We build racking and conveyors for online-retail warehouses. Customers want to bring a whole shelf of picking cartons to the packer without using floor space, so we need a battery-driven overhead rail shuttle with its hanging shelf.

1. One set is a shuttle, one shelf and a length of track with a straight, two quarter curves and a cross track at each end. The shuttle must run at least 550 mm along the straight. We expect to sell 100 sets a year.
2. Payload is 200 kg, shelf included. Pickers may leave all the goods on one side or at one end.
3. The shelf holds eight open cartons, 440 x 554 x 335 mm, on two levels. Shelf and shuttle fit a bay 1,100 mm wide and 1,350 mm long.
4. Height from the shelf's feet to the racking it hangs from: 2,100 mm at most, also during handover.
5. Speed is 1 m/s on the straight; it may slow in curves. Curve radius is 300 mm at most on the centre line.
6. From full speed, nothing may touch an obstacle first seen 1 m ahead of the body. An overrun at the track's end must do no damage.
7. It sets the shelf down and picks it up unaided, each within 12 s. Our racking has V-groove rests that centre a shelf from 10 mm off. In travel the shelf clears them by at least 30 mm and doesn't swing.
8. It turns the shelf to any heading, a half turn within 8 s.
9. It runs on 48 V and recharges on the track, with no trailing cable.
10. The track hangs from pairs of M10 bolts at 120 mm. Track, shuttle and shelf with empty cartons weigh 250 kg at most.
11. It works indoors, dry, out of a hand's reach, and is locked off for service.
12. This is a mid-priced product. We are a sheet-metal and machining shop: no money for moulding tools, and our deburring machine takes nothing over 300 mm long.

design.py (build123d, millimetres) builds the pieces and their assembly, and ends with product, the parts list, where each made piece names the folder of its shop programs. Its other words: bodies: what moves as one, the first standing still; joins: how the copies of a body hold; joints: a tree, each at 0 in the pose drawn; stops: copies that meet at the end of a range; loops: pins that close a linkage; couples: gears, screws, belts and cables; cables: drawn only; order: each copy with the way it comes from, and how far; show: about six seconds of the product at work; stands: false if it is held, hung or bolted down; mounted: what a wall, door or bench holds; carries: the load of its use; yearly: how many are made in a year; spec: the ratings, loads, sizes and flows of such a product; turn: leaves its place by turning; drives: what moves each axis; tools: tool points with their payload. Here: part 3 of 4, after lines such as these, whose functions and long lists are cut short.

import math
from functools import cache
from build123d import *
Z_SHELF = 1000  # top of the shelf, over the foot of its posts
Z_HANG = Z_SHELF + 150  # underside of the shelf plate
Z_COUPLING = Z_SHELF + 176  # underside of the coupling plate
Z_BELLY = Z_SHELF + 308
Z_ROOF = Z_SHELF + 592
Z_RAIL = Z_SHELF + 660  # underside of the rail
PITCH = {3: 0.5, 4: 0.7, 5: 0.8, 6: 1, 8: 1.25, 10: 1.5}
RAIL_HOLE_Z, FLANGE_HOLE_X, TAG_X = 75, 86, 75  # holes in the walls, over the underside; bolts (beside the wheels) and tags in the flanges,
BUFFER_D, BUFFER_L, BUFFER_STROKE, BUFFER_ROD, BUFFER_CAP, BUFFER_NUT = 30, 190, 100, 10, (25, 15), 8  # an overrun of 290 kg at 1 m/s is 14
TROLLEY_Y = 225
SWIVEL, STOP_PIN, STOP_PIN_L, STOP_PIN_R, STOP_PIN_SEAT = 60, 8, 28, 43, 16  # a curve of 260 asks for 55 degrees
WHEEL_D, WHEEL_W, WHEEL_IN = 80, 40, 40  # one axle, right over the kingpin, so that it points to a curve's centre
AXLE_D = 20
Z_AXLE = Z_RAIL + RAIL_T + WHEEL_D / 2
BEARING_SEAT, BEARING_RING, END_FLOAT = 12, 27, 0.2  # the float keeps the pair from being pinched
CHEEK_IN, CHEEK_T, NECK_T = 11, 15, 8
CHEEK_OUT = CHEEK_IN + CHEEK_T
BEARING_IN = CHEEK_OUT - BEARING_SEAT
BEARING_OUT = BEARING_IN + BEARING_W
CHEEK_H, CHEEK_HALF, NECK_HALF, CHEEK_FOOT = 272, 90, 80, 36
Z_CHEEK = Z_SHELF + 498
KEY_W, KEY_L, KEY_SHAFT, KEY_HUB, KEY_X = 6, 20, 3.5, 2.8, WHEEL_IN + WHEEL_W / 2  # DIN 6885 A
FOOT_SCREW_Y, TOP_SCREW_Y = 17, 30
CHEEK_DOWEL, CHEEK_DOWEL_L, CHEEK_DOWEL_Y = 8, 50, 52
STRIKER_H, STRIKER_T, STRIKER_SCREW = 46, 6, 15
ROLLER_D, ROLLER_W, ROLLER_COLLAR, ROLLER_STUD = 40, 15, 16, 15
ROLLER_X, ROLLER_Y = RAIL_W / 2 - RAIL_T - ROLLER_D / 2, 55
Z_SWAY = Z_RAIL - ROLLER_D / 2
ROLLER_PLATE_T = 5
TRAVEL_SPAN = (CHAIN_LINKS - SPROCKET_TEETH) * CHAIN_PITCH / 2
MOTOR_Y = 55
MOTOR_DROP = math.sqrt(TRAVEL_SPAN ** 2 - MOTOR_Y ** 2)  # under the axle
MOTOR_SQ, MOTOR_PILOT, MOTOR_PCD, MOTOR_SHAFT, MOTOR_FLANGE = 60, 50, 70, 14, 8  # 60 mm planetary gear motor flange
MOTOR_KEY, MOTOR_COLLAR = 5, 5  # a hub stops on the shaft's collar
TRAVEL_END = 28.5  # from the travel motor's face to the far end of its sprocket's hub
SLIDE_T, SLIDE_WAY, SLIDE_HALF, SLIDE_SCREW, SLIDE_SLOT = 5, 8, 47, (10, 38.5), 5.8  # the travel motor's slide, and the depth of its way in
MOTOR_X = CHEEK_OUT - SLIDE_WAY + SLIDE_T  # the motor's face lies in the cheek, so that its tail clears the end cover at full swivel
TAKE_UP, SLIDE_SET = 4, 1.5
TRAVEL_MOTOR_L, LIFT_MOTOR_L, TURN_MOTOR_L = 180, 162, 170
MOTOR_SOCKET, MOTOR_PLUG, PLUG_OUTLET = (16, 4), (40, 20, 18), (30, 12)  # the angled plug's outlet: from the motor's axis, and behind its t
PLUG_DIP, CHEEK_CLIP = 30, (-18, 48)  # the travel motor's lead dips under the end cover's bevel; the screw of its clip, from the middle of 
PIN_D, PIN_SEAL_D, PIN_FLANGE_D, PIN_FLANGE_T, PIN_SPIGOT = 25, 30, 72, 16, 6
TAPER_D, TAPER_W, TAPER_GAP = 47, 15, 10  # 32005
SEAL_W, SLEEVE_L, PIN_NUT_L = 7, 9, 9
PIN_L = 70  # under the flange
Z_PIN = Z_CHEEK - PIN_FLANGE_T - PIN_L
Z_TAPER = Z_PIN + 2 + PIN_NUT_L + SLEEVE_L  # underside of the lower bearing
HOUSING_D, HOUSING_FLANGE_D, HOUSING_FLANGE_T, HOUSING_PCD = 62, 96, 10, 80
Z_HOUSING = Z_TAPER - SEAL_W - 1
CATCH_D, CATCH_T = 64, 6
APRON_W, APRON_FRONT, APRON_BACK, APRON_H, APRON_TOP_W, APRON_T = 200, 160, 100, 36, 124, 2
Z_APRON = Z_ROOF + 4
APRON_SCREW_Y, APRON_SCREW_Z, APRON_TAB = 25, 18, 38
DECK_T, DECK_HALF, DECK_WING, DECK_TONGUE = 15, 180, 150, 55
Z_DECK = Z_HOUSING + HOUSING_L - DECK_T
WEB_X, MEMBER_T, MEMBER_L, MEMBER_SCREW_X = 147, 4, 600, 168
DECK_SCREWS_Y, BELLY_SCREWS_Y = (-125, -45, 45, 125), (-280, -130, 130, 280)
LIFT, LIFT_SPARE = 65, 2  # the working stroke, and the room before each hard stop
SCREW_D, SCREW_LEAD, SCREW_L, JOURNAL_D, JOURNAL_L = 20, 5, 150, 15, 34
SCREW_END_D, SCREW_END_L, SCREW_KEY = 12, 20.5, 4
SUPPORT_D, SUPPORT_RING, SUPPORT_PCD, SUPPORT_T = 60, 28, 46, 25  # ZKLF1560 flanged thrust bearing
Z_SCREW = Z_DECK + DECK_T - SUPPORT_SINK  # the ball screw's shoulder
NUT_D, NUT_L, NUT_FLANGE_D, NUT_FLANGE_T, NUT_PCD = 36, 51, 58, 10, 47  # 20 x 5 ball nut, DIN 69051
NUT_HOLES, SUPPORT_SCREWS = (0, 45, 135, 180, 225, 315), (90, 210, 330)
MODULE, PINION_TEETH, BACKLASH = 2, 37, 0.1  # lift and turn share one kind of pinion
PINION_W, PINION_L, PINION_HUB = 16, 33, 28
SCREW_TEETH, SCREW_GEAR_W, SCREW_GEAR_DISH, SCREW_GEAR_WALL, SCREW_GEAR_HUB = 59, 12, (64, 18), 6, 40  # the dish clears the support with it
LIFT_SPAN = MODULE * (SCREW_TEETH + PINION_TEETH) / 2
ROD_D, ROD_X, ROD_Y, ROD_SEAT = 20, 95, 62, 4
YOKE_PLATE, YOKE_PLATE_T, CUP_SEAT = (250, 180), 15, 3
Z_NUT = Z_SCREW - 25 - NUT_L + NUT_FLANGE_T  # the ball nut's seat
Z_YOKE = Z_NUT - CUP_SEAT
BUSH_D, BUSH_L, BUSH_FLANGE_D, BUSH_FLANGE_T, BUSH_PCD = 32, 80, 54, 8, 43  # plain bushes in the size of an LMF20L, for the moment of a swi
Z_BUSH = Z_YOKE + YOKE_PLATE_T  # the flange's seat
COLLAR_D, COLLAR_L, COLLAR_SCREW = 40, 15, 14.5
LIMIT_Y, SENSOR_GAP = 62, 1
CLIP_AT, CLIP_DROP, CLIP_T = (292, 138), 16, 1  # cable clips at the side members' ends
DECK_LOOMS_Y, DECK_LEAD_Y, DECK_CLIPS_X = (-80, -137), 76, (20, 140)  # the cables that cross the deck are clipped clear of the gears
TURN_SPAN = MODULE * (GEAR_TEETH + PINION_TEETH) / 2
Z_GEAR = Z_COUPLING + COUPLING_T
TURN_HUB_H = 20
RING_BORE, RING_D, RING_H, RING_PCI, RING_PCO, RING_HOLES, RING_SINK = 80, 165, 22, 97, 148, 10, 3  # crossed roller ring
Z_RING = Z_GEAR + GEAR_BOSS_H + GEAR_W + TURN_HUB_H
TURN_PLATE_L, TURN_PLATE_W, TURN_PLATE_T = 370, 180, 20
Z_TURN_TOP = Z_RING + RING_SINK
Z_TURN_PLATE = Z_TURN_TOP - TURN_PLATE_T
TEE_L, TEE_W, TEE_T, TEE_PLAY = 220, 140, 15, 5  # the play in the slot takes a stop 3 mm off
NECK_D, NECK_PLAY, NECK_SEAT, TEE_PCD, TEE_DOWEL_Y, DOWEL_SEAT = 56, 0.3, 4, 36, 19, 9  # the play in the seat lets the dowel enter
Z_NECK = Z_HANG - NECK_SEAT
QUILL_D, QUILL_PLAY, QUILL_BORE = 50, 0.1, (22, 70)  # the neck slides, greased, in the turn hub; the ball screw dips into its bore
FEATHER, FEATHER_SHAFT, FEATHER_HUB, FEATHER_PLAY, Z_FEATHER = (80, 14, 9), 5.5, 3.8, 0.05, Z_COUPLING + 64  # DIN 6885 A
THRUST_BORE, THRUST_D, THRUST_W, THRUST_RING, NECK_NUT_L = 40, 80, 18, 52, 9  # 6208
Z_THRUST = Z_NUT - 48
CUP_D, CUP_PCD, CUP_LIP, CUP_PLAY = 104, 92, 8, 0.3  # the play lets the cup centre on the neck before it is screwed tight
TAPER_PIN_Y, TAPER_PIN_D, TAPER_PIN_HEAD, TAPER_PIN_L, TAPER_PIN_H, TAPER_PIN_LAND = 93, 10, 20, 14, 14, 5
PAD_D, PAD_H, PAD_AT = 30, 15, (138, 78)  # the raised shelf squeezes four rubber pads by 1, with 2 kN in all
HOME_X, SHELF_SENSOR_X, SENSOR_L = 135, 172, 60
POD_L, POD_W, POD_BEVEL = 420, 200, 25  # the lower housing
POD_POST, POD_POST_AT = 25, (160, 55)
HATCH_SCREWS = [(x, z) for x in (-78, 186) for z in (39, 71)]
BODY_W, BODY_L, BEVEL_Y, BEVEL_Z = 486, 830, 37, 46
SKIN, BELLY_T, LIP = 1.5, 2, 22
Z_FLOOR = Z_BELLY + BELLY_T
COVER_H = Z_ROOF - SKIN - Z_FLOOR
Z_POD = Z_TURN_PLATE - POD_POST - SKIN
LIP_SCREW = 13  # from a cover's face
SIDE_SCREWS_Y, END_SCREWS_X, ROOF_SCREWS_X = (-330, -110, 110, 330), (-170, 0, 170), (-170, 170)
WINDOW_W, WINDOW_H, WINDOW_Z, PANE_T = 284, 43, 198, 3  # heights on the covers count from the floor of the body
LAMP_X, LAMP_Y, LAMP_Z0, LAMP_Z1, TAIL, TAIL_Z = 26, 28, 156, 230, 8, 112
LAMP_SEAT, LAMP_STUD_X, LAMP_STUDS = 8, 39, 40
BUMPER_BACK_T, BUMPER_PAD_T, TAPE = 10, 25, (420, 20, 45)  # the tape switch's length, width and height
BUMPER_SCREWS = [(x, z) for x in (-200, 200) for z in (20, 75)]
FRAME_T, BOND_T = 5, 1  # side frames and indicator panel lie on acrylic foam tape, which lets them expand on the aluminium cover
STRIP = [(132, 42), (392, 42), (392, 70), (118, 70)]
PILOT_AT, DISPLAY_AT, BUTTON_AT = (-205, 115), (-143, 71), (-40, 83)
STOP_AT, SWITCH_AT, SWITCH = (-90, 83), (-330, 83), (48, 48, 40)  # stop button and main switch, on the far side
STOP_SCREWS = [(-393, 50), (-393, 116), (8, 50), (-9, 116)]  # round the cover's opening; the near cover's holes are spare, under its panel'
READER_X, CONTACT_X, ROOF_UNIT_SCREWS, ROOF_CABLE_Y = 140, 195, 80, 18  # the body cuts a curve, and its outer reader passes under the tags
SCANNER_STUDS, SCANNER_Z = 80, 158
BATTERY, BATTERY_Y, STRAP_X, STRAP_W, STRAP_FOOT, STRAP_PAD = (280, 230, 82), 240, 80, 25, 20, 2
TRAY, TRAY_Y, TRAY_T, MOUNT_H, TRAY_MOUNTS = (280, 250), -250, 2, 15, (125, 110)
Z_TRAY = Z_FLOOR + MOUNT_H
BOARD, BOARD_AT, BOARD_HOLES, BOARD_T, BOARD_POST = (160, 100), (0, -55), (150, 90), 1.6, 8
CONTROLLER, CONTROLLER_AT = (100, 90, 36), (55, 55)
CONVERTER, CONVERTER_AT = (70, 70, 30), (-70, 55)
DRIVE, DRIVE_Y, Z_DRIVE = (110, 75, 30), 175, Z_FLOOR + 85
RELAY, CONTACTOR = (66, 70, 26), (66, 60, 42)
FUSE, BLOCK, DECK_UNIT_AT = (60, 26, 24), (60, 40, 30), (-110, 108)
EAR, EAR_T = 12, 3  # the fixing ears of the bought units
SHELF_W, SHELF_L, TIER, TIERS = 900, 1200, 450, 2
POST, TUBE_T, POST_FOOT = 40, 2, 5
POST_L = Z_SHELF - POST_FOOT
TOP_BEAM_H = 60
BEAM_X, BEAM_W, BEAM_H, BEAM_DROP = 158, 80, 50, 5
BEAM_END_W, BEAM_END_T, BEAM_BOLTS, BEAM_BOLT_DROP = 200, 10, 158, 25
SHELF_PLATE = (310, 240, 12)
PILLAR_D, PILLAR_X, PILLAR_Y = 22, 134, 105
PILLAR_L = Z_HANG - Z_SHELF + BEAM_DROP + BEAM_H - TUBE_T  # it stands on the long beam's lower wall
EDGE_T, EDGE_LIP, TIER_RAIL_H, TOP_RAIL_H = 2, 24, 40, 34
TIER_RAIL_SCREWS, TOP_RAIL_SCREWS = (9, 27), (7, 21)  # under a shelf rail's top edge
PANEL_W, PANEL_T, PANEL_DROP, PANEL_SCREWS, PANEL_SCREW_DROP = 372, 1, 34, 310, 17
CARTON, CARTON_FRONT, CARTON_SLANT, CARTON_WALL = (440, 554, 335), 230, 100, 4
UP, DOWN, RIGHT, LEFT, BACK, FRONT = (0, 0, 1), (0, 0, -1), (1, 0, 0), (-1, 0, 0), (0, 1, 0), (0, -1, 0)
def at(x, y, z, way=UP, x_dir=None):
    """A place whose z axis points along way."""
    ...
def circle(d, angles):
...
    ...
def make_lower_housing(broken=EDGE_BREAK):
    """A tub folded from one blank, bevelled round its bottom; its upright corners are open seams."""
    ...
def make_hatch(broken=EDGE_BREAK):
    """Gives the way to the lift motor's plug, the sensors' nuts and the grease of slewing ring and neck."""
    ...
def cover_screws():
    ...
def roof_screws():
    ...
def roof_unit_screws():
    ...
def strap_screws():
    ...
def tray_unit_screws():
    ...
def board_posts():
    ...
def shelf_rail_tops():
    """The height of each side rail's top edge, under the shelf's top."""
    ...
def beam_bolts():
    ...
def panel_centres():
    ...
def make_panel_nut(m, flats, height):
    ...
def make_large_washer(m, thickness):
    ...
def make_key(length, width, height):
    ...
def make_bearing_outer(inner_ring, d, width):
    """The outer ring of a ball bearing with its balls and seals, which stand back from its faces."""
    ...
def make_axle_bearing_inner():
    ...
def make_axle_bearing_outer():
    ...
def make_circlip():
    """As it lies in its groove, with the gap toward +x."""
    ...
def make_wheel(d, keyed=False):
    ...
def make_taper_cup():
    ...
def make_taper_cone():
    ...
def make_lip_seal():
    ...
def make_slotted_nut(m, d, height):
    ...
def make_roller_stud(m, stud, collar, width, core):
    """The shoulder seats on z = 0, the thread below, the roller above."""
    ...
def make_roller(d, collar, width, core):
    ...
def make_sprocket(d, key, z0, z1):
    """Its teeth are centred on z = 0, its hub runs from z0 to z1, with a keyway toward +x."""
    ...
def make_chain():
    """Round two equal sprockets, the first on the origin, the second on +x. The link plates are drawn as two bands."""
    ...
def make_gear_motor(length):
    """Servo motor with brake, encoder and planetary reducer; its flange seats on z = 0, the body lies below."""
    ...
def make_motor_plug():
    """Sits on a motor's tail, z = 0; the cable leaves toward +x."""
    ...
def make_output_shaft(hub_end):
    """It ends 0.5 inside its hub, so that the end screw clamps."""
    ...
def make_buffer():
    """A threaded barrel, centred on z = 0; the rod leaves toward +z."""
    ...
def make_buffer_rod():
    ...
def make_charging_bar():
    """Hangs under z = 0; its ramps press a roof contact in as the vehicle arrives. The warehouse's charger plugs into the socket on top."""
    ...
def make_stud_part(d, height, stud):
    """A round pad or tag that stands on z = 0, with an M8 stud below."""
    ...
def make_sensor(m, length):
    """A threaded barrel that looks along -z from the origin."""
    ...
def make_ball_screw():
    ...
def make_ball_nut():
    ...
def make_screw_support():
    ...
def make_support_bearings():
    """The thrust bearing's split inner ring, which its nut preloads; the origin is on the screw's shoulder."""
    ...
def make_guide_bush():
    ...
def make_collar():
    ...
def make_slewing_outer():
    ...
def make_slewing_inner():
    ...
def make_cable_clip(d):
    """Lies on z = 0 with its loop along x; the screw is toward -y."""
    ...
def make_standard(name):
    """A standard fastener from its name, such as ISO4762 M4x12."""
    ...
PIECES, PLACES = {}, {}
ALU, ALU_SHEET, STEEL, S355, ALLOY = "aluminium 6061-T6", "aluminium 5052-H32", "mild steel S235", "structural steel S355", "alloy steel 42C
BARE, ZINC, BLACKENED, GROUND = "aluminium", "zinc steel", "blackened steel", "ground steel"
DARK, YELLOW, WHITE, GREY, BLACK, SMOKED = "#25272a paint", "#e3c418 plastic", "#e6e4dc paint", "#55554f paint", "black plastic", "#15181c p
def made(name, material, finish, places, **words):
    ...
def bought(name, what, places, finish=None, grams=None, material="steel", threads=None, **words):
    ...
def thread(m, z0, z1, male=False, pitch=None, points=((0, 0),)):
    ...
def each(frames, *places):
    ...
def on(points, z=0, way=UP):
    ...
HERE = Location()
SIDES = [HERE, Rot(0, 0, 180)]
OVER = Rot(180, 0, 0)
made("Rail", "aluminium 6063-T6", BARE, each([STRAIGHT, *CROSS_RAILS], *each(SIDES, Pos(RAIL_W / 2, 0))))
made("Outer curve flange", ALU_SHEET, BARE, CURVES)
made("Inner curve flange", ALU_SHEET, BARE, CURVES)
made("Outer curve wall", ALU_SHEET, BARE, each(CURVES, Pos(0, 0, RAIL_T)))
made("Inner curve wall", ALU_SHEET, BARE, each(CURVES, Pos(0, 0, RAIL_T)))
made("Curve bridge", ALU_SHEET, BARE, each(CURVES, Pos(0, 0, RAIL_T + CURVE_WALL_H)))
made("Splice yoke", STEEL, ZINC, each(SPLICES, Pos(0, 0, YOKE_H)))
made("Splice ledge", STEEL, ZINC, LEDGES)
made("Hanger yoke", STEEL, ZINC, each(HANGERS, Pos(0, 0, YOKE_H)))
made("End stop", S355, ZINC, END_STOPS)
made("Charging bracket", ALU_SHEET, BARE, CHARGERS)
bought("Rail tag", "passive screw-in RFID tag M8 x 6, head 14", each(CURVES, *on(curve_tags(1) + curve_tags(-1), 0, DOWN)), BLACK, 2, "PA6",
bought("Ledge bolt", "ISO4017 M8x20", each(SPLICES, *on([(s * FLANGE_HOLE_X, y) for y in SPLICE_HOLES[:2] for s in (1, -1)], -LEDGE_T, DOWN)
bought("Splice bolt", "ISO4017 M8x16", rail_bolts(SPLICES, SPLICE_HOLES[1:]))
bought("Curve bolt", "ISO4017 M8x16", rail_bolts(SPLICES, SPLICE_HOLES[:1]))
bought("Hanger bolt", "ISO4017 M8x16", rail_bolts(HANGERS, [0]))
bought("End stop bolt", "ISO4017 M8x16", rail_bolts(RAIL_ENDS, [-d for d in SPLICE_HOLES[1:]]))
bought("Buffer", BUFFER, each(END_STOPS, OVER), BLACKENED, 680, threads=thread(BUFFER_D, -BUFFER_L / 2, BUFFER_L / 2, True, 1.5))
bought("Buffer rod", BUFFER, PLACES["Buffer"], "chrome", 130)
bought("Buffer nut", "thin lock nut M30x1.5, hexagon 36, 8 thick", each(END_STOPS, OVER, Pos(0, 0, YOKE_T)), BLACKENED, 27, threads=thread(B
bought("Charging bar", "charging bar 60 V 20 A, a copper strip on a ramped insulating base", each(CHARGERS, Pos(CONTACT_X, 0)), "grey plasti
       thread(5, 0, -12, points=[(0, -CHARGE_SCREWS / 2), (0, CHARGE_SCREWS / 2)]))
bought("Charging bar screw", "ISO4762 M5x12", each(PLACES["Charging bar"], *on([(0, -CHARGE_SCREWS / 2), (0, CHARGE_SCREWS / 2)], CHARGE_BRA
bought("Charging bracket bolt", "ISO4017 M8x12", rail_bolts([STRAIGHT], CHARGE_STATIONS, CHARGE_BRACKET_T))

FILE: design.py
# ---------------------------------------------------------------- trolleys: the front one, then the rear one
TROLLEYS = each(SIDES, Pos(0, -TROLLEY_Y))
TO_MOTOR = (0, MOTOR_Y, -MOTOR_DROP)
AXLES = each(TROLLEYS, at(0, 0, Z_AXLE, LEFT, TO_MOTOR))  # x points along the chain
AXLE_ENDS = each(AXLES, HERE, OVER)
Z_MOTOR = Z_AXLE - MOTOR_DROP
Z_LEAD = Z_CHEEK + CHEEK_CLIP[1] - CLIP_DROP
TRAVEL_MOTORS = each(TROLLEYS, at(MOTOR_X, MOTOR_Y, Z_MOTOR, LEFT, DOWN))
TRAVEL_SHAFTS = each(AXLES, Pos(TRAVEL_SPAN, 0, -MOTOR_X))
SLIDES = each(TROLLEYS, at(CHEEK_OUT - SLIDE_WAY, MOTOR_Y, Z_MOTOR, RIGHT))
STRIKERS = each(TROLLEYS, at(0, -NECK_HALF, Z_RAIL + RAIL_HOLE_Z, FRONT))
Z_ROLLER_PLATE = Z_CHEEK + CHEEK_H
WHEEL_END = WHEEL_IN + WHEEL_W
GUIDE_ROLLERS = each(TROLLEYS, *on(corners(ROLLER_X, ROLLER_Y), Z_ROLLER_PLATE, DOWN))
SWAY_ROLLERS = each(each(TROLLEYS, *SIDES), *[at(CHEEK_OUT, s * ROLLER_Y, Z_SWAY, RIGHT) for s in (-1, 1)])
KEY_SEAT = at(AXLE_D / 2 - KEY_SHAFT, 0, 0, RIGHT, UP)
TRAVEL_MOTOR = "servo gear motor 48 V 200 W, 12:1 planetary gearbox for 1.5 kN radial, encoder, spring brake 1.3 N m"
STUD_ROLLER = "track roller 40 x 15, polyurethane tyre, on an eccentric hexagon sleeve that its M10 stud clamps"
FREE_WHEEL = "wheel 80 x 40 for 300 kg, polyurethane cast on a steel centre, two ball bearings, bore 20"
SMALL_WASHER = "large washer ISO7093 M5, 15 x 1"
LOOM_CLIP = "nylon P-clip for a cable of 7 mm"


def gear_motor(name, what, frames, shafts, length, hub_end, outlet, grams, screw):
    """A 60 mm gear motor with its plug, whose outlet is turned by so many degrees, and the screw that holds a hub on its shaft."""
    m, deep = MOTOR_SOCKET
    bought(f"{name} motor", what, frames, "black paint", grams, "aluminium", thread(m, -length, -length - deep, True, 0.75))
    bought(f"{name} motor shaft", what, shafts, GROUND, 90, threads=thread(5, hub_end - 0.5, hub_end - 13))
    bought(f"{name} motor screw", f"ISO4762 M5x{screw}", each(frames, *on(square(MOTOR_PCD), -MOTOR_FLANGE, DOWN)))
    bought(f"{name} motor plug", "angled hybrid plug M16, 60 V 20 A, keyed, with a locking ring", each(frames, at(0, 0, -length, DOWN) * Rot(0, 0, outlet)), BLACK, 30, "PA6",
           thread(m, 0, deep, pitch=0.75))
    bought(f"{name} shaft washer", SMALL_WASHER, each(shafts, Pos(0, 0, hub_end)), ZINC, 1.2)
    bought(f"{name} shaft screw", "ISO7380 M5x12", each(shafts, Pos(0, 0, hub_end + 1)))


made("Cheek", ALU, BARE, each(TROLLEYS, *each(SIDES, at(CHEEK_IN, 0, Z_CHEEK, RIGHT))))
made("Striker", S355, ZINC, STRIKERS)
made("Motor slide", STEEL, ZINC, SLIDES)
made("Roller plate", STEEL, ZINC, each(TROLLEYS, Pos(0, 0, Z_ROLLER_PLATE)))
made("Axle", ALLOY, "steel", AXLES)
made("Axle sleeve", STEEL, "steel", each(AXLE_ENDS, Pos(0, 0, BEARING_OUT)))
made("Sprocket spacer", STEEL, "steel", each(AXLE_ENDS, Pos(0, 0, KEY_L / 2)))
bought("Cheek dowel", f"ISO2338 {CHEEK_DOWEL}x{CHEEK_DOWEL_L}", each(TROLLEYS, *[at(CHEEK_DOWEL_L / 2, s * CHEEK_DOWEL_Y, Z_AXLE, LEFT) for s in (-1, 1)]))
bought("Striker screw", "ISO4762 M5x16", each(STRIKERS, *on(corners(CHEEK_IN + CHEEK_T / 2, STRIKER_SCREW), STRIKER_T)))
# One wheel of each axle is keyed and the other runs free, so nothing scrubs in a curve; the two keyed wheels lie on opposite sides.
bought("Drive wheel", "drive wheel 80 x 40 for 300 kg, polyurethane cast on a steel centre, bore 20 with keyway", each(AXLE_ENDS[1::2], Pos(0, 0, WHEEL_IN)), "#b8862d plastic", 800)
bought("Free wheel", FREE_WHEEL, each(AXLE_ENDS[::2], Pos(0, 0, WHEEL_IN)), "#b8862d plastic", 600)
bought("Free wheel bearings", FREE_WHEEL, PLACES["Free wheel"], GROUND, 80)
bought("Axle bearing inner", "BEARING 6204", each(AXLE_ENDS, Pos(0, 0, BEARING_IN)))
bought("Axle bearing outer", "BEARING 6204", PLACES["Axle bearing inner"])
bought("Wheel key", "parallel key DIN6885 A 6 x 6 x 20", each(AXLES, Pos(0, 0, -KEY_X) * KEY_SEAT), "steel", 5.3, "steel C45")
bought("Sprocket key", "parallel key DIN6885 A 6 x 6 x 20", each(AXLES, KEY_SEAT), "steel", 5.3, "steel C45")
bought("Wheel washer", "large washer ISO7093 M8, 24 x 2", each(AXLE_ENDS, Pos(0, 0, WHEEL_END)), ZINC, 6.2)
bought("Wheel screw", "ISO7380 M8x16", each(AXLE_ENDS, Pos(0, 0, WHEEL_END + 2)))
bought("Axle sprocket", "sprocket 06B-1, 16 teeth, hub on both sides, bore 20, keyway 6", AXLES, BLACKENED, 110, "steel C45")
bought("Motor sprocket", "sprocket 06B-1, 16 teeth, hub on both sides, bore 14, keyway 5", each(AXLES, Pos(TRAVEL_SPAN, 0)), BLACKENED, 150, "steel C45")
# A brake stop pulls 640 N on a chain. It opens at its connecting link, and the old one draws the new one in between the cheeks.
bought("Travel chain", "roller chain 06B-1, lube-free, 50 links with a connecting link, 8.9 kN", AXLES, BLACKENED, 195)
gear_motor("Travel", TRAVEL_MOTOR, TRAVEL_MOTORS, TRAVEL_SHAFTS, TRAVEL_MOTOR_L, TRAVEL_END, PLUG_DIP - 90, 2200, 12)
bought("Slide washer", "ISO7089 M5", each(SLIDES, *on(shifted(corners(*SLIDE_SCREW), 0, -SLIDE_SET), SLIDE_T)))
bought("Slide screw", "ISO7380 M5x14", each(PLACES["Slide washer"], Pos(0, 0, 1)))
bought("Trolley clip", LOOM_CLIP, each(TROLLEYS, at(CHEEK_OUT, CHEEK_CLIP[0], Z_LEAD, RIGHT, FRONT)), BLACK, 0.6, "PA6")
bought("Trolley clip screw", "ISO7380 M4x8", each(PLACES["Trolley clip"], Pos(0, -CLIP_DROP, 2 * CLIP_T)))
bought("Roller plate screw", "ISO4762 M6x16", each(TROLLEYS, *on(corners(CHEEK_IN + CHEEK_T / 2, TOP_SCREW_Y), Z_ROLLER_PLATE + ROLLER_PLATE_T)))
for kind, rollers in (("Guide", GUIDE_ROLLERS), ("Sway", SWAY_ROLLERS)):
    bought(f"{kind} roller stud", STUD_ROLLER, rollers, BLACKENED, 60, threads=thread(10, 0, -ROLLER_STUD, True))
    bought(f"{kind} roller", STUD_ROLLER, rollers, "#b8862d plastic", 50)
bought("Guide roller nut", "ISO4032 M10", each(GUIDE_ROLLERS, at(0, 0, -ROLLER_PLATE_T, DOWN)))

# ---------------------------------------------------------------- swivels
TAPERS = each(TROLLEYS, at(0, 0, Z_TAPER + TAPER_W, DOWN), Pos(0, 0, Z_TAPER + TAPER_W + TAPER_GAP))
TAPER_BEARING = "taper roller bearing 32005, 25 x 47 x 15"
made("Kingpin", ALLOY, "steel", each(TROLLEYS, Pos(0, 0, Z_PIN)))
made("Kingpin housing", "steel C45", BLACKENED, each(TROLLEYS, Pos(0, 0, Z_HOUSING)))
made("Seal sleeve", "steel C45", "steel", each(TROLLEYS, Pos(0, 0, Z_TAPER - SLEEVE_L)))
made("Catch plate", S355, ZINC, each(TROLLEYS, Pos(0, 0, Z_PIN - CATCH_T)))
bought("Swivel pin", f"ISO2338 {STOP_PIN}x{STOP_PIN_L}", each(TROLLEYS, at(0, PIN_FLANGE_D / 2 - STOP_PIN_SEAT, Z_CHEEK - PIN_FLANGE_T / 2, BACK)))
bought("Swivel stop", f"ISO2338 {STOP_PIN}x{STOP_PIN_L}", on(swivel_stops(), Z_DECK))
bought("Kingpin screw", "ISO4762 M8x25", each(TROLLEYS, *on(corners(CHEEK_IN + CHEEK_T / 2, FOOT_SCREW_Y), Z_PIN + PIN_L + 8.5, DOWN)))
bought("Swivel bearing cup", TAPER_BEARING, TAPERS, GROUND, 36, "bearing steel 100Cr6")
bought("Swivel bearing cone", TAPER_BEARING, TAPERS, GROUND, 74, "bearing steel 100Cr6")
bought("Swivel seal", "rotary shaft seal 30 x 47 x 7, type A, nbr", each(TAPERS, Pos(0, 0, TAPER_W + 1)), "black rubber", 12, "rubber NBR")
bought("Kingpin nut", "self-locking slotted nut M25x1.5", each(TROLLEYS, Pos(0, 0, Z_PIN + 2)), BLACKENED, 42, threads=thread(PIN_D, 0, PIN_NUT_L, pitch=1.5))
bought("Catch bolt", "ISO4762 M10x90", each(TROLLEYS, at(0, 0, Z_PIN - CATCH_T, DOWN)))
bought("Housing screw", "ISO4762 M6x20", each(TROLLEYS, *on(circle(HOUSING_PCD, 6), Z_DECK - HOUSING_FLANGE_T, DOWN)))

# ---------------------------------------------------------------- aprons
made("Apron", ALU_SHEET, GREY, each(TROLLEYS, Pos(0, 0, Z_APRON)))
bought("Apron screw", "ISO4762 M5x12", each(each(TROLLEYS, *SIDES), *[at(CHEEK_OUT + APRON_T, s * APRON_SCREW_Y, Z_APRON + APRON_SCREW_Z, RIGHT) for s in (-1, 1)]))

# ---------------------------------------------------------------- chassis and lift
Z_DECK_TOP = Z_DECK + DECK_T
MEMBERS = each(SIDES, at(WEB_X, 0, Z_FLOOR, RIGHT))
RODS = corners(ROD_X, ROD_Y)

SCREW_END, PINION_END = JOURNAL_L + SCREW_END_L, MOTOR_COLLAR + PINION_L
LIFT_MOTOR = Pos(LIFT_SPAN, 0, Z_DECK)
LIFT_GEAR_MOTOR = "servo gear motor 48 V 200 W, 5:1 planetary gearbox, absolute encoder, spring brake 1.3 N m"
BALL_SCREW, SUPPORT = "ball screw and nut 20 x 5, thread 150 long, 15.2 kN", "flanged double-row angular contact thrust bearing ZKLF1560-2RS, 15 x 60 x 25, static 28 kN"
NECK_BEARING = "sealed ball bearing 6208, 40 x 80 x 18, static 19 kN"
LIMITS, LIMIT_FACE = each(MEMBERS[1:], *on(limit_holes())), YOKE_PLATE[0] / 2 + SENSOR_GAP
INDUCTIVE = "inductive sensor M8, 24 V PNP, 2 mm on steel and aluminium alike"
SENSOR_THREAD = thread(8, 0, SENSOR_L - 6, True, 1)
made("Deck", ALU, BARE, [Pos(0, 0, Z_DECK)])
made("Side member", ALU_SHEET, BARE, MEMBERS, threads=thread(8, 0, MEMBER_T, pitch=1, points=limit_holes()))
made("Lift yoke", ALU, BARE, [Pos(0, 0, Z_YOKE)])
made("Screw gear", "steel C45", BLACKENED, [Pos(0, 0, Z_SCREW + JOURNAL_L - SCREW_GEAR_DISH[1])])
made("Bearing cup", ALU, BARE, [Pos(0, 0, Z_THRUST)])
made("Guide rod", "hardened shaft steel", GROUND, on(RODS, Z_TURN_TOP - ROD_SEAT))
bought("Deck nut", "CLINCH M6", on([(s * MEMBER_SCREW_X, y) for s in (1, -1) for y in DECK_SCREWS_Y], Z_DECK - MEMBER_T, DOWN))
bought("Belly nut", "CLINCH M5", on([(s * MEMBER_SCREW_X, y) for s in (1, -1) for y in BELLY_SCREWS_Y], Z_FLOOR + MEMBER_T))
bought("Deck screw", "ISO4762 M6x25", on([(s * MEMBER_SCREW_X, y) for s in (-1, 1) for y in DECK_SCREWS_Y], Z_DECK_TOP))
bought("Screw support", SUPPORT, [Pos(0, 0, Z_SCREW)], GROUND, 340)
bought("Support bearings", SUPPORT, [Pos(0, 0, Z_SCREW)], GROUND, 90)
bought("Support screw", "ISO4762 M6x35", on(circle(SUPPORT_PCD, SUPPORT_SCREWS), Z_SCREW + SUPPORT_T))
bought("Ball screw", BALL_SCREW, [Pos(0, 0, Z_SCREW)], GROUND, 370,
       threads=thread(JOURNAL_D, JOURNAL_L, JOURNAL_L - 11, True, 1) + thread(5, SCREW_END, SCREW_END - 12.5))
bought("Ball nut", BALL_SCREW, [Pos(0, 0, Z_NUT)], GROUND, 350)
bought("Ball nut screw", "ISO4762 M6x20", on(circle(NUT_PCD, NUT_HOLES), Z_NUT - NUT_FLANGE_T, DOWN))
bought("Support nut", "self-locking slotted nut M15x1", [Pos(0, 0, Z_SCREW + SUPPORT_T)], BLACKENED, 18, threads=thread(JOURNAL_D, 0, 8.5, pitch=1))
bought("Screw gear washer", SMALL_WASHER, [Pos(0, 0, Z_SCREW + SCREW_END + 0.5)], ZINC, 1.2)
bought("Screw gear screw", "ISO7380 M5x12", each(PLACES["Screw gear washer"], Pos(0, 0, 1)))
gear_motor("Lift", LIFT_GEAR_MOTOR, [LIFT_MOTOR], [LIFT_MOTOR], LIFT_MOTOR_L, PINION_END, -45, 1950, 20)
bought("Cup screw", "ISO4762 M6x25", on(circle(CUP_PCD, 6), Z_BUSH))
bought("Neck bearing outer", NECK_BEARING, PLACES["Bearing cup"], GROUND, 260, "bearing steel 100Cr6")
bought("Neck bearing inner", NECK_BEARING, PLACES["Bearing cup"], GROUND, 110, "bearing steel 100Cr6")
bought("Circlip", "bore circlip DIN 472 80 x 2.5, groove 83.5 x 2.65", [Pos(0, 0, Z_THRUST + THRUST_W)], BLACKENED, 24, "spring steel", flexible=True)
bought("Neck nut", "self-locking slotted nut M40x1.5", PLACES["Circlip"], BLACKENED, 90, threads=thread(THRUST_BORE, 0, NECK_NUT_L, pitch=1.5))
bought("Guide bush", "flanged plain guide bush 20 x 32 x 80, two graphite bronze liners", on(RODS, Z_BUSH), GROUND, 330)
bought("Guide bush screw", "ISO4762 M5x16", each(PLACES["Guide bush"], *on(square(BUSH_PCD), BUSH_FLANGE_T - 5.1)))
bought("Stop collar", "slit clamping collar 20 x 40 x 15", [Pos(x, y, Z_BUSH + BUSH_FLANGE_T - BUSH_L - LIFT - LIFT_SPARE - COLLAR_L) * SIDES[y < 0] for x, y in RODS], BLACKENED, 100, "steel",
       [{"male": False, "d": 5, "pitch": PITCH[5], "from": [COLLAR_SCREW, -0.75, COLLAR_L / 2], "to": [COLLAR_SCREW, -12, COLLAR_L / 2]}])
bought("Collar screw", "ISO4762 M5x16", each(PLACES["Stop collar"], at(COLLAR_SCREW, 5, COLLAR_L / 2, BACK)))
bought("Upper rod screw", "ISO4762 M10x30", on(RODS, Z_DECK_TOP))
bought("Lower rod screw", "ISO4762 M10x35", on(RODS, Z_TURN_PLATE, DOWN))
bought("Limit sensor", INDUCTIVE, each(LIMITS, Pos(0, 0, LIMIT_FACE - WEB_X)), "nickel", 18, "brass", SENSOR_THREAD)  # they report raised and lowered; the encoder sets the stroke
bought("Limit sensor nut", "ISO4035 M8x1", each(LIMITS, Pos(0, 0, MEMBER_T)))
bought("Loom clip", LOOM_CLIP, each(MEMBERS, Pos(-CLIP_AT[0], CLIP_AT[1], MEMBER_T)) + each(on(deck_clips(*DECK_LOOMS_Y), Z_DECK_TOP), SIDES[1]), BLACK, 0.6, "PA6")
bought("Lead clip", "nylon P-clip for a cable of 4 mm", on(deck_clips(DECK_LEAD_Y), Z_DECK_TOP), BLACK, 0.5, "PA6")
bought("Clip screw", "ISO7380 M4x8", each(PLACES["Loom clip"] + PLACES["Lead clip"], Pos(0, -CLIP_DROP, 2 * CLIP_T)))

# ---------------------------------------------------------------- turn and coupling
Z_SENSOR = Z_GEAR + 2.75 + SENSOR_GAP  # over the head of its target
TURN_MOTOR = at(-TURN_SPAN, 0, Z_TURN_TOP, DOWN)
TURN_SHAFT = TURN_MOTOR * Rot(0, 0, 180 / PINION_TEETH)
HATCH_FACE = at(0, -POD_W / 2, Z_POD, FRONT)
SLEWING_RING = "bolted crossed roller bearing 80 x 165 x 22, static 50.9 kN"
TURN_GEAR_MOTOR = "servo gear motor 48 V 100 W, 100:1 planetary gearbox for 40 N m and 1.5 kN radial, encoder, spring brake"
made("Turn plate", ALU, BARE, [Pos(0, 0, Z_TURN_PLATE)], threads=thread(8, 0, TURN_PLATE_T, pitch=1, points=[(HOME_X, 0), (SHELF_SENSOR_X, 0)]))
made("Turn hub", "cast iron", "cast iron", [Pos(0, 0, Z_RING - TURN_HUB_H)])
made("Turn gear", "steel C45", BLACKENED, [Pos(0, 0, Z_GEAR)])
made("Pinion", "steel C45", BLACKENED, each([TURN_SHAFT, LIFT_MOTOR], Pos(0, 0, MOTOR_COLLAR)))
made("Coupling plate", ALU, BARE, [Pos(0, 0, Z_COUPLING)])
made("T-head", S355, BLACKENED, [Pos(0, 0, Z_HANG - TEE_T)])
made("T-head neck", "steel C45", BLACKENED, [Pos(0, 0, Z_NECK)])
made("Taper pin", ALLOY, BLACKENED, on([(0, -TAPER_PIN_Y), (0, TAPER_PIN_Y)], Z_HANG))
made("Lower housing", ALU_SHEET, DARK, [Pos(0, 0, Z_POD)])
made("Hatch", ALU_SHEET, YELLOW.replace("plastic", "paint"), [HATCH_FACE])
bought("Slewing ring outer", SLEWING_RING, [Pos(0, 0, Z_RING)], GROUND, 1479, "bearing steel 100Cr6")
bought("Slewing ring inner", SLEWING_RING, [Pos(0, 0, Z_RING)], GROUND, 1121, "bearing steel 100Cr6", thread(5, 0, RING_H, points=circle(RING_PCI, RING_HOLES)))
bought("Outer ring screw", "ISO4762 M5x30", on(circle(RING_PCO, RING_HOLES), Z_RING + RING_H - 5.4))
bought("Inner ring screw", "ISO4762 M5x70", on(circle(RING_PCI, RING_HOLES), Z_COUPLING + 5.5, DOWN))
gear_motor("Turn", TURN_GEAR_MOTOR, [TURN_MOTOR], [TURN_SHAFT], TURN_MOTOR_L, PINION_END, -120, 1900, 20)
bought("Feather key", "parallel key DIN6885 A 14 x 9 x 80", [at(QUILL_D / 2 - FEATHER_SHAFT, 0, Z_FEATHER, RIGHT, UP)], "steel", 76, "steel C45")
bought("T-head screw", "ISO10642 M8x30", on(square(TEE_PCD), Z_HANG - TEE_T, DOWN))
bought("T-head dowel", "ISO2338 6x16", [Pos(0, TEE_DOWEL_Y, Z_NECK - DOWEL_SEAT)])
bought("Clamp pad", "rubber stop buffer 30 x 15, 70 Shore A, stud M8 x 10", on(corners(*PAD_AT), Z_COUPLING, DOWN), "black rubber", 26, "rubber NR", thread(8, 0, -10, True))
bought("Home target", "ISO7380 M5x10", [Pos(HOME_X, 0, Z_GEAR)])
bought("Home sensor", INDUCTIVE, [Pos(HOME_X, 0, Z_SENSOR)], "nickel", 18, "brass", SENSOR_THREAD)
bought("Shelf sensor", "diffuse photoelectric sensor M8, 24 V PNP, 250 mm", [Pos(SHELF_SENSOR_X, 0, Z_SENSOR)], "nickel", 18, "brass", SENSOR_THREAD)
bought("Head sensor nut", "ISO4035 M8x1", on([(HOME_X, 0), (SHELF_SENSOR_X, 0)], Z_TURN_TOP))
bought("Housing post", "male-female hexagon standoff M5 x 25 + 8, 8 across flats", on(corners(*POD_POST_AT), Z_POD + SKIN), "nickel", 11, "brass",
       thread(5, POD_POST, POD_POST + 8, True) + thread(5, 0, 10))
bought("Housing post screw", "ISO7380 M5x8", on(corners(*POD_POST_AT), Z_POD, DOWN), BLACKENED)
bought("Hatch nut", "CLINCH M3", each([HATCH_FACE], *on(HATCH_SCREWS, -SKIN, DOWN)))
bought("Hatch screw", "ISO7380 M3x6", each([HATCH_FACE], *on(HATCH_SCREWS, SKIN)))

# ---------------------------------------------------------------- covers
SIDE_COVERS = each(SIDES, at(BODY_W / 2, 0, Z_FLOOR, RIGHT))
END_COVERS = each(SIDES, at(0, -BODY_L / 2, Z_FLOOR, FRONT))
LAMP_Z = (LAMP_Z0 + LAMP_Z1) / 2
LAMP_HOLES = shifted(corners(BODY_W / 2 - LAMP_STUD_X, LAMP_STUDS / 2), 0, LAMP_Z)
LAMP_BACK = SKIN + LAMP_SEAT + BOARD_T
SCANNER_HOLES = [(s * SCANNER_STUDS / 2, SCANNER_Z) for s in (-1, 1)]
TAPED = each(SIDE_COVERS, Pos(0, 0, BOND_T))
PANEL_FACE, STOP_FACE = each([TAPED[0], SIDE_COVERS[1]], Pos(0, 0, PANE_T))
FOAM_TAPE = "double-sided acrylic foam tape 1 thick, trimmed from the roll"
PILOT_LAMP, PANEL_NUT = "panel indicator lamp 16 mm, LED, 24 V DC, green", "thin panel nut M22x1, hexagon 25, 3 thick"
made("Belly", ALU_SHEET, DARK, [Pos(0, 0, Z_BELLY)])
made("Side cover", ALU_SHEET, DARK, SIDE_COVERS)
made("End cover", ALU_SHEET, DARK, END_COVERS)
made("Roof", ALU_SHEET, DARK, each(SIDES, Pos(0, 0, Z_ROOF - SKIN)))
made("Side frame", "ABS", YELLOW, TAPED)
made("Indicator panel", "acrylic", SMOKED, TAPED[:1])
made("Stop panel", ALU_SHEET, DARK, SIDE_COVERS[1:])
made("Radio window", "acrylic", SMOKED, SIDE_COVERS)
made("Sensor window", "acrylic", SMOKED, each(END_COVERS, Pos(0, WINDOW_Z, -SKIN - PANE_T)))
made("Bumper back", "ABS", BLACK, each(END_COVERS, Pos(0, -BELLY_T)))
made("Bumper pad", "foam", "black rubber", each(END_COVERS, Pos(0, -BELLY_T, BUMPER_BACK_T)))
made("Right lamp lens", "PETG", "#2ff08c plastic", each(SIDES, Pos(BODY_W / 2, -BODY_L / 2, Z_FLOOR)))
made("Left lamp lens", "PETG", "#2ff08c plastic", each(SIDES, Pos(-BODY_W / 2, -BODY_L / 2, Z_FLOOR)))
made("Lamp board", "FR4", "green plastic", each(END_COVERS, *[at(way[0] * (BODY_W / 2 - LAMP_STUD_X), LAMP_Z, -LAMP_BACK, UP, way) for way in (RIGHT, LEFT)]))
bought("Frame tape", FOAM_TAPE, SIDE_COVERS, "black rubber", 80, "foam")
bought("Panel tape", FOAM_TAPE, SIDE_COVERS[:1], "black rubber", 8, "foam")
bought("Belly screw", "ISO7380 M5x10", on([(s * MEMBER_SCREW_X, y) for s in (-1, 1) for y in BELLY_SCREWS_Y], Z_BELLY, DOWN), BLACKENED)
bought("Side cover nut", "CLINCH M4", each(SIDE_COVERS, *[at(u, v, -LIP_SCREW, way) for v, way in ((SKIN, BACK), (COVER_H - SKIN, FRONT)) for u in SIDE_SCREWS_Y]))
bought("End cover nut", "CLINCH M4", each(END_COVERS, *[at(x, SKIN, -LIP_SCREW, BACK) for x in END_SCREWS_X], *[at(x, COVER_H - SKIN, -BEVEL_Y - LIP_SCREW, FRONT) for x in ROOF_SCREWS_X]))
bought("Cover screw", "ISO7380 M4x8", on(cover_screws(), Z_BELLY, DOWN), BLACKENED)
bought("Roof screw", "ISO7380 M4x8", each(SIDES, *on(roof_screws(), Z_ROOF)), BLACKENED)
bought("Roof nut", "CLINCH M4", each(SIDES, *on(roof_unit_screws(), Z_ROOF - SKIN, DOWN)))
bought("Tag reader", "rail tag reader 24 V 2 W, CAN", each(SIDES, Pos(READER_X, 0, Z_ROOF) * Rot(0, 0, 90)), BLACK, 90, "ABS")
bought("Charging contact", "sprung charging contact 60 V 20 A", each(SIDES, Pos(CONTACT_X, 0, Z_ROOF) * Rot(0, 0, 90)), BLACK, 80, "PA6")
bought("Roof unit screw", "ISO7380 M4x8", each(SIDES, *on(roof_unit_screws(), Z_ROOF + EAR_T)))
bought("Lamp stud", "STUD M3x16", each(END_COVERS, *on(LAMP_HOLES, 0, DOWN)), BLACKENED)
bought("Lamp nut", "ISO4032 M3", each(END_COVERS, *on(LAMP_HOLES, -LAMP_BACK, DOWN)))
bought("Scanner stud", "STUD M3x10", each(END_COVERS, *on(SCANNER_HOLES, 0, DOWN)), BLACKENED)
bought("Scanner", "infrared safety scanner 24 V 3 W, 4 m, two safety outputs, CAN", each(END_COVERS, at(0, SCANNER_Z, -SKIN, DOWN, LEFT)), BLACK, 150, "ABS")
bought("Scanner nut", "ISO4032 M3", each(END_COVERS, *on(SCANNER_HOLES, -SKIN - EAR_T, DOWN)))
bought("Tape switch", "safety tape switch 420 x 20, 24 V, four-wire", each(END_COVERS, Pos(0, TAPE[2])), "black rubber", 70, "PVC")
bought("Bumper screw", "ISO4762 M4x10", each(END_COVERS, *on(BUMPER_SCREWS, -SKIN, DOWN)))
bought("Antenna", "adhesive patch antenna 2.4 and 5 GHz, 100 x 12", each(SIDE_COVERS, Pos((STRIP[0][0] + STRIP[2][0]) / 2, (STRIP[0][1] + STRIP[2][1]) / 2, -2)), BLACK, 4, "FR4")
bought("Pilot lamp", PILOT_LAMP, [PANEL_FACE * Pos(*PILOT_AT)], "#2ff08c plastic", 22, "brass", thread(16, 0, -16, True, 1))
bought("Pilot lamp nut", PILOT_LAMP, [PANEL_FACE * at(*PILOT_AT, -PANE_T, DOWN)], "nickel", 2.4, "brass", thread(16, 0, 2.5, pitch=1))
bought("Start button", "lit push button 22 mm, 24 V 1 A, blue", [PANEL_FACE * Pos(*BUTTON_AT)], "#2a8cff plastic", 30, "PC", thread(22, 0, -16, True, 1))
bought("Stop button", "latching mushroom stop switch for a 22 hole, two break contacts, 24 V 3 A", [STOP_FACE * Pos(*STOP_AT)], "red plastic", 45, "PA6", thread(22, 0, -16, True, 1))
bought("Button nut", PANEL_NUT, [PANEL_FACE * at(*BUTTON_AT, -PANE_T, DOWN), STOP_FACE * at(*STOP_AT, -PANE_T, DOWN)], "nickel", 4, "brass", thread(22, 0, 3, pitch=1))
bought("Main switch", "battery isolator switch 60 V 63 A with a key, for a 22 hole", [STOP_FACE * Pos(*SWITCH_AT, -PANE_T)], "red plastic", 110, "PA6", thread(22, 0, 10, True, 1))
bought("Stop panel nut", "CLINCH M4", each(SIDE_COVERS[1:], *on(STOP_SCREWS, -SKIN, DOWN)))
bought("Stop panel screw", "ISO7380 M4x8", each(SIDE_COVERS[1:], *on(STOP_SCREWS, PANE_T)))
bought("Main switch nut", PANEL_NUT, [STOP_FACE * Pos(*SWITCH_AT)], "nickel", 4, "brass", thread(22, 0, 3, pitch=1))
bought("Display", "clip-in panel display 96 x 48, 24 V 2 W, CAN", [PANEL_FACE * Pos(*DISPLAY_AT)], "#33465a plastic", 90, "ABS")

# ---------------------------------------------------------------- electrics
TRAY_FACE = Pos(0, TRAY_Y, Z_TRAY)
MOUNTS = shifted(corners(*TRAY_MOUNTS), 0, TRAY_Y)
DRIVES = each(MEMBERS, *[Pos(s * DRIVE_Y, Z_DRIVE - Z_FLOOR, MEMBER_T) for s in (-1, 1)])
SWITCHGEAR = each(MEMBERS, Pos(0, Z_DRIVE - Z_FLOOR, MEMBER_T))
FUSE_AT, BLOCK_AT, CHARGE_RELAY_AT = [Pos(i * DECK_UNIT_AT[0], j * DECK_UNIT_AT[1], Z_DECK_TOP) for i, j in ((1, 1), (1, -1), (-1, 1))]
made("Tray", ALU_SHEET, BARE, [TRAY_FACE])
made("Battery strap", ALU_SHEET, BARE, on([(s * STRAP_X, BATTERY_Y) for s in (-1, 1)], Z_FLOOR + BATTERY[2] + STRAP_PAD))
made("IO board", "FR4", "green plastic", [TRAY_FACE * Pos(*BOARD_AT, BOARD_POST)])
bought("Battery", "LiFePO4 battery pack 48 V 15 Ah, 40 A, with switch, protection board and thermistor", [Pos(0, BATTERY_Y, Z_FLOOR)], "#2d5fa8 plastic", 8000, "ABS")
bought("Strap pad", "self-adhesive sponge strip 25 x 200, 3 thick, squeezed to 2", each(PLACES["Battery strap"], OVER), "black rubber", 2, "foam")
bought("Strap nut", "CLINCH M4", on(strap_screws(), Z_FLOOR + SKIN))
bought("Strap screw", "ISO7380 M4x8", on(strap_screws(), Z_BELLY, DOWN), BLACKENED)
bought("Tray mount", "rubber buffer mount 15 x 15 M4, two tapped holes", on(MOUNTS, Z_FLOOR), "black rubber", 7, "rubber NR", thread(4, 0, 5) + thread(4, MOUNT_H, MOUNT_H - 5))
bought("Lower mount screw", "ISO7380 M4x6", on(MOUNTS, Z_BELLY, DOWN), BLACKENED)
bought("Upper mount screw", "ISO7380 M4x6", on(MOUNTS, Z_TRAY + TRAY_T))
bought("Tray nut", "CLINCH M4", each([TRAY_FACE], *on(tray_unit_screws(), 0, DOWN)))
bought("Board standoff", "STANDOFF M3x8", each([TRAY_FACE], *on(board_posts())))
bought("Board screw", "ISO4762 M3x6", each([TRAY_FACE], *on(board_posts(), BOARD_POST + BOARD_T)))
bought("Controller", "vehicle controller 24 V 8 W with Wi-Fi, CAN and a safe radio stop output", [TRAY_FACE * Pos(*CONTROLLER_AT, TRAY_T)], BARE, 320, "aluminium")
bought("Converter", "DC-DC converter 48 V to 24 V, 100 W", [TRAY_FACE * Pos(*CONVERTER_AT, TRAY_T)], BARE, 230, "aluminium")
bought("Tray unit screw", "ISO4762 M4x8", each([TRAY_FACE], *on(tray_unit_screws(), TRAY_T + EAR_T)))
bought("Servo drive", "servo drive 48 V 8 A, 20 A peak, CAN, brake output, safe torque off", DRIVES, "black paint", 260, "aluminium")
bought("Safety relay", "safety relay 24 V, 6 A, six two-channel inputs", SWITCHGEAR[:1], YELLOW, 150, "PA6")
bought("Contactor", "DC contactor 48 V 50 A, coil 24 V", SWITCHGEAR[1:], BLACK, 220, "PA6")
bought("Side unit screw", "ISO4762 M4x8", each(DRIVES, *on(ear_holes(DRIVE), EAR_T)) + each(SWITCHGEAR, *on(ear_holes(RELAY), EAR_T)))
bought("Fuse holder", "three-way fuse holder with a 25 A, a 20 A and a 5 A fuse, 58 V", [FUSE_AT], BLACK, 40, "PA6")
bought("Distribution block", "two-pole distribution block 60 V 60 A", [BLOCK_AT], "grey plastic", 110, "PA6")
bought("Charge relay", "DC relay 60 V 30 A, coil 24 V 2 W", [CHARGE_RELAY_AT], BLACK, 90, "PA6")
bought("Deck unit screw", "ISO4762 M4x12", each([FUSE_AT, BLOCK_AT, CHARGE_RELAY_AT], *on(ear_holes(FUSE), EAR_T)))

# ---------------------------------------------------------------- shelf and cartons
POST_X, POST_Y = (SHELF_W - POST) / 2, (SHELF_L - POST) / 2
Z_BEAM = Z_SHELF - BEAM_DROP - BEAM_H / 2
BEAM_HALF = SHELF_L / 2 - POST - BEAM_END_T
Z_TIERS = [Z_SHELF - top for top in shelf_rail_tops()[1:]]
TOP_RAILS = each(SIDES, at(SHELF_W / 2, 0, Z_SHELF - shelf_rail_tops()[0], RIGHT))
TIER_RAILS = each(SIDES, *[at(SHELF_W / 2, 0, z, RIGHT) for z in Z_TIERS])
PILLARS = corners(PILLAR_X, PILLAR_Y)
made("Shelf post", STEEL, WHITE, each(SIDES, Pos(POST_X, -POST_Y, Z_SHELF - POST_L), Pos(-POST_X, -POST_Y, Z_SHELF - POST_L) * SIDES[1]))
made("Right parking shoe", S355, WHITE, each(PLACES["Shelf post"][::2], Pos(0, 0, POST_L)))
made("Left parking shoe", S355, WHITE, each(PLACES["Shelf post"][1::2], Pos(0, 0, POST_L)))
made("Top beam", STEEL, WHITE, each(SIDES, at(POST - SHELF_W / 2, -POST_Y, Z_SHELF - TOP_BEAM_H / 2, RIGHT, UP)))
made("Tier beam", STEEL, WHITE, each(SIDES, *[at(POST - SHELF_W / 2, -POST_Y, z - POST / 2, RIGHT, UP) for z in Z_TIERS]))
made("Long beam", STEEL, WHITE, each(SIDES, at(BEAM_X, -BEAM_HALF, Z_BEAM, BACK)))
made("Beam end", STEEL, WHITE, each(SIDES, at(BEAM_X, -BEAM_HALF, Z_BEAM, FRONT), at(BEAM_X, BEAM_HALF, Z_BEAM, BACK, LEFT)))
made("Pillar", STEEL, ZINC, on(PILLARS, Z_HANG - PILLAR_L))
made("Shelf plate", S355, ZINC, [Pos(0, 0, Z_HANG)])
made("Top rail", STEEL, WHITE, TOP_RAILS)
made("Tier rail", STEEL, WHITE, TIER_RAILS)
made("Shelf panel", "steel DC01", WHITE, [Pos(0, y, z) for z in Z_TIERS for y in panel_centres()])
bought("Beam bolt", "ISO7380 M8x50", each(SIDES, *[at(x, -SHELF_L / 2, Z_SHELF - BEAM_BOLT_DROP, FRONT) for x in beam_bolts()]))
bought("Post plug", "tube end plug for tube 40 x 40 x 1-2.5", each(PLACES["Shelf post"], OVER), BLACK, 9, "HDPE")
bought("Beam sleeve", "steel spacer tube 8.4 x 12 x 38", each(PLACES["Beam bolt"], Pos(0, 0, TUBE_T - POST)), ZINC, 17)
bought("Pillar washer", "large washer ISO7093 M10, 30 x 2.5", on(PILLARS, Z_BEAM - BEAM_H / 2, DOWN), ZINC, 12)
bought("Pillar bolt", "ISO4762 M10x25", each(PLACES["Pillar washer"], Pos(0, 0, 2.5)))
bought("Pillar screw", "ISO10642 M10x30", on(PILLARS, Z_HANG + SHELF_PLATE[2]))
bought("Shelf rail screw", "TAPPING 6.3x13", each(TOP_RAILS, *on([(s * POST_Y, -drop) for s in (-1, 1) for drop in TOP_RAIL_SCREWS], EDGE_T))
       + each(TIER_RAILS, *on([(s * POST_Y, -drop) for s in (-1, 1) for drop in TIER_RAIL_SCREWS], EDGE_T)))
bought("Panel screw", "TAPPING 4.8x9.5", each(TIER_RAILS, *on([(y + s * PANEL_SCREWS / 2, -PANEL_SCREW_DROP) for y in panel_centres() for s in (-1, 1)], EDGE_T)))
bought("Carton", "corrugated picking carton 554 x 440 x 335", each(SIDES, *[Pos(CARTON_WALL, s * (CARTON[1] / 2 + 2), z) for z in Z_TIERS for s in (-1, 1)]), "#a57a45 paint", 550, "card", prop=True)


def put(piece, name):
    return [place * piece for place in PLACES[name]]


def standard(name):
    return put(make_standard(PIECES[name]["bought"]), name)


if __name__ == "__main__":
    assembly = Compound(children=[
        *put(make_rail(), "Rail"),  # Rail
        *put(make_outer_curve_flange(), "Outer curve flange"),  # Outer curve flange
        *put(make_inner_curve_flange(), "Inner curve flange"),  # Inner curve flange
        *put(make_outer_curve_wall(), "Outer curve wall"),  # Outer curve wall
        *put(make_inner_curve_wall(), "Inner curve wall"),  # Inner curve wall

        *put(make_curve_bridge(), "Curve bridge"),  # Curve bridge
        *put(make_splice_yoke(), "Splice yoke"),  # Splice yoke
        *put(make_splice_ledge(), "Splice ledge"),  # Splice ledge
        *put(make_hanger_yoke(), "Hanger yoke"),  # Hanger yoke
        *put(make_end_stop(), "End stop"),  # End stop
        *put(make_charging_bracket(), "Charging bracket"),  # Charging bracket
        *put(make_stud_part(14, 7, 6), "Rail tag"),  # Rail tag
        *standard("Ledge bolt"),  # Ledge bolt
        *standard("Splice bolt"),  # Splice bolt
        *standard("Curve bolt"),  # Curve bolt
        *standard("Hanger bolt"),  # Hanger bolt
        *standard("End stop bolt"),  # End stop bolt
        *put(make_buffer(), "Buffer"),  # Buffer
        *put(make_buffer_rod(), "Buffer rod"),  # Buffer rod
        *put(make_panel_nut(BUFFER_D, 36, BUFFER_NUT), "Buffer nut"),  # Buffer nut
        *put(make_charging_bar(), "Charging bar"),  # Charging bar
        *standard("Charging bar screw"),  # Charging bar screw
        *standard("Charging bracket bolt"),  # Charging bracket bolt
        *put(make_cheek(), "Cheek"),  # Cheek
        *put(make_striker(), "Striker"),  # Striker
        *put(make_motor_slide(), "Motor slide"),  # Motor slide
        *put(make_roller_plate(), "Roller plate"),  # Roller plate
        *put(make_axle(), "Axle"),  # Axle
        *put(make_axle_sleeve(), "Axle sleeve"),  # Axle sleeve
        *put(make_sprocket_spacer(), "Sprocket spacer"),  # Sprocket spacer
        *standard("Cheek dowel"),  # Cheek dowel
        *standard("Striker screw"),  # Striker screw
        *put(make_wheel(AXLE_D, keyed=True), "Drive wheel"),  # Drive wheel
        *put(make_wheel(BEARING_RING + 0.1), "Free wheel"),  # Free wheel
        *put(ring(AXLE_D, BEARING_RING, WHEEL_W, 0), "Free wheel bearings"),  # Free wheel bearings
        *put(make_axle_bearing_inner(), "Axle bearing inner"),  # Axle bearing inner
        *put(make_axle_bearing_outer(), "Axle bearing outer"),  # Axle bearing outer
        *put(make_key(KEY_L, KEY_W, KEY_W), "Wheel key"),  # Wheel key
        *put(make_key(KEY_L, KEY_W, KEY_W), "Sprocket key"),  # Sprocket key
        *put(make_large_washer(8, 2), "Wheel washer"),  # Wheel washer
        *standard("Wheel screw"),  # Wheel screw
        *put(make_sprocket(AXLE_D, KEY_W, -KEY_L / 2, KEY_L / 2), "Axle sprocket"),  # Axle sprocket
        *put(make_sprocket(MOTOR_SHAFT, MOTOR_KEY, MOTOR_COLLAR - MOTOR_X, TRAVEL_END - MOTOR_X), "Motor sprocket"),  # Motor sprocket
        *put(make_chain(), "Travel chain"),  # Travel chain
        *put(make_gear_motor(TRAVEL_MOTOR_L), "Travel motor"),  # Travel motor
        *put(make_output_shaft(TRAVEL_END), "Travel motor shaft"),  # Travel motor shaft
        *standard("Travel motor screw"),  # Travel motor screw
        *put(make_motor_plug(), "Travel motor plug"),  # Travel motor plug
        *put(make_large_washer(5, 1), "Travel shaft washer"),  # Travel shaft washer
        *standard("Travel shaft screw"),  # Travel shaft screw
        *standard("Slide washer"),  # Slide washer
        *standard("Slide screw"),  # Slide screw
        *put(make_cable_clip(7), "Trolley clip"),  # Trolley clip
        *standard("Trolley clip screw"),  # Trolley clip screw
        *standard("Roller plate screw"),  # Roller plate screw
        *put(make_roller_stud(10, ROLLER_STUD, ROLLER_COLLAR, ROLLER_W, 17), "Guide roller stud"),  # Guide roller stud
        *put(make_roller(ROLLER_D, ROLLER_COLLAR, ROLLER_W, 17), "Guide roller"),  # Guide roller
        *put(make_roller_stud(10, ROLLER_STUD, ROLLER_COLLAR, ROLLER_W, 17), "Sway roller stud"),  # Sway roller stud
        *put(make_roller(ROLLER_D, ROLLER_COLLAR, ROLLER_W, 17), "Sway roller"),  # Sway roller
        *standard("Guide roller nut"),  # Guide roller nut
        *put(make_kingpin(), "Kingpin"),  # Kingpin
        *put(make_kingpin_housing(), "Kingpin housing"),  # Kingpin housing
        *put(make_seal_sleeve(), "Seal sleeve"),  # Seal sleeve
        *put(make_catch_plate(), "Catch plate"),  # Catch plate
        *standard("Swivel pin"),  # Swivel pin
        *standard("Swivel stop"),  # Swivel stop
        *standard("Kingpin screw"),  # Kingpin screw
        *put(make_taper_cup(), "Swivel bearing cup"),  # Swivel bearing cup
        *put(make_taper_cone(), "Swivel bearing cone"),  # Swivel bearing cone
        *put(make_lip_seal(), "Swivel seal"),  # Swivel seal
        *put(make_slotted_nut(PIN_D, 38, PIN_NUT_L), "Kingpin nut"),  # Kingpin nut
        *standard("Catch bolt"),  # Catch bolt
        *standard("Housing screw"),  # Housing screw
        *put(make_apron(), "Apron"),  # Apron
        *standard("Apron screw"),  # Apron screw
        *put(make_deck(), "Deck"),  # Deck
        *put(make_side_member(), "Side member"),  # Side member
        *put(make_lift_yoke(), "Lift yoke"),  # Lift yoke
        *put(make_screw_gear(), "Screw gear"),  # Screw gear
        *put(make_bearing_cup(), "Bearing cup"),  # Bearing cup
        *put(make_guide_rod(), "Guide rod"),  # Guide rod
        *standard("Deck nut"),  # Deck nut
        *standard("Belly nut"),  # Belly nut
        *standard("Deck screw"),  # Deck screw
        *put(make_screw_support(), "Screw support"),  # Screw support
        *put(make_support_bearings(), "Support bearings"),  # Support bearings
        *standard("Support screw"),  # Support screw
        *put(make_ball_screw(), "Ball screw"),  # Ball screw
        *put(make_ball_nut(), "Ball nut"),  # Ball nut
        *standard("Ball nut screw"),  # Ball nut screw
        *put(make_slotted_nut(JOURNAL_D, 25, 8.5), "Support nut"),  # Support nut
        *put(make_large_washer(5, 1), "Screw gear washer"),  # Screw gear washer
        *standard("Screw gear screw"),  # Screw gear screw
        *put(make_gear_motor(LIFT_MOTOR_L), "Lift motor"),  # Lift motor
        *put(make_output_shaft(PINION_END), "Lift motor shaft"),  # Lift motor shaft
        *standard("Lift motor screw"),  # Lift motor screw
        *put(make_motor_plug(), "Lift motor plug"),  # Lift motor plug
        *put(make_large_washer(5, 1), "Lift shaft washer"),  # Lift shaft washer
        *standard("Lift shaft screw"),  # Lift shaft screw
        *standard("Cup screw"),  # Cup screw
        *put(make_bearing_outer(THRUST_RING, THRUST_D, THRUST_W), "Neck bearing outer"),  # Neck bearing outer
        *put(ring(THRUST_BORE, THRUST_RING, THRUST_W, 0), "Neck bearing inner"),  # Neck bearing inner
        *put(make_circlip(), "Circlip"),  # Circlip
        *put(make_slotted_nut(THRUST_BORE, 58, NECK_NUT_L), "Neck nut"),  # Neck nut
        *put(make_guide_bush(), "Guide bush"),  # Guide bush
        *standard("Guide bush screw"),  # Guide bush screw
        *put(make_collar(), "Stop collar"),  # Stop collar
        *standard("Collar screw"),  # Collar screw
        *standard("Upper rod screw"),  # Upper rod screw
        *standard("Lower rod screw"),  # Lower rod screw
        *put(make_sensor(8, SENSOR_L), "Limit sensor"),  # Limit sensor
        *standard("Limit sensor nut"),  # Limit sensor nut
        *put(make_cable_clip(7), "Loom clip"),  # Loom clip
        *put(make_cable_clip(4), "Lead clip"),  # Lead clip
        *standard("Clip screw"),  # Clip screw
        *put(make_turn_plate(), "Turn plate"),  # Turn plate
        *put(make_turn_hub(), "Turn hub"),  # Turn hub
        *put(make_turn_gear(), "Turn gear"),  # Turn gear
        *put(make_pinion(), "Pinion"),  # Pinion
        *put(make_coupling_plate(), "Coupling plate"),  # Coupling plate
        *put(make_t_head(), "T-head"),  # T-head
        *put(make_t_head_neck(), "T-head neck"),  # T-head neck
        *put(make_taper_pin(), "Taper pin"),  # Taper pin
        *put(make_lower_housing(), "Lower housing"),  # Lower housing
        *put(make_hatch(), "Hatch"),  # Hatch
        *put(make_slewing_outer(), "Slewing ring outer"),  # Slewing ring outer
        *put(make_slewing_inner(), "Slewing ring inner"),  # Slewing ring inner
        *standard("Outer ring screw"),  # Outer ring screw
        *standard("Inner ring screw"),  # Inner ring screw
        *put(make_gear_motor(TURN_MOTOR_L), "Turn motor"),  # Turn motor
        *put(make_output_shaft(PINION_END), "Turn motor shaft"),  # Turn motor shaft
        *standard("Turn motor screw"),  # Turn motor screw
        *put(make_motor_plug(), "Turn motor plug"),  # Turn motor plug
        *put(make_large_washer(5, 1), "Turn shaft washer"),  # Turn shaft washer
        *standard("Turn shaft screw"),  # Turn shaft screw
        *put(make_key(*FEATHER), "Feather key"),  # Feather key
        *standard("T-head screw"),  # T-head screw
        *standard("T-head dowel"),  # T-head dowel
        *put(make_stud_part(PAD_D, PAD_H, 10), "Clamp pad"),  # Clamp pad
        *standard("Home target"),  # Home target
        *put(make_sensor(8, SENSOR_L), "Home sensor"),  # Home sensor
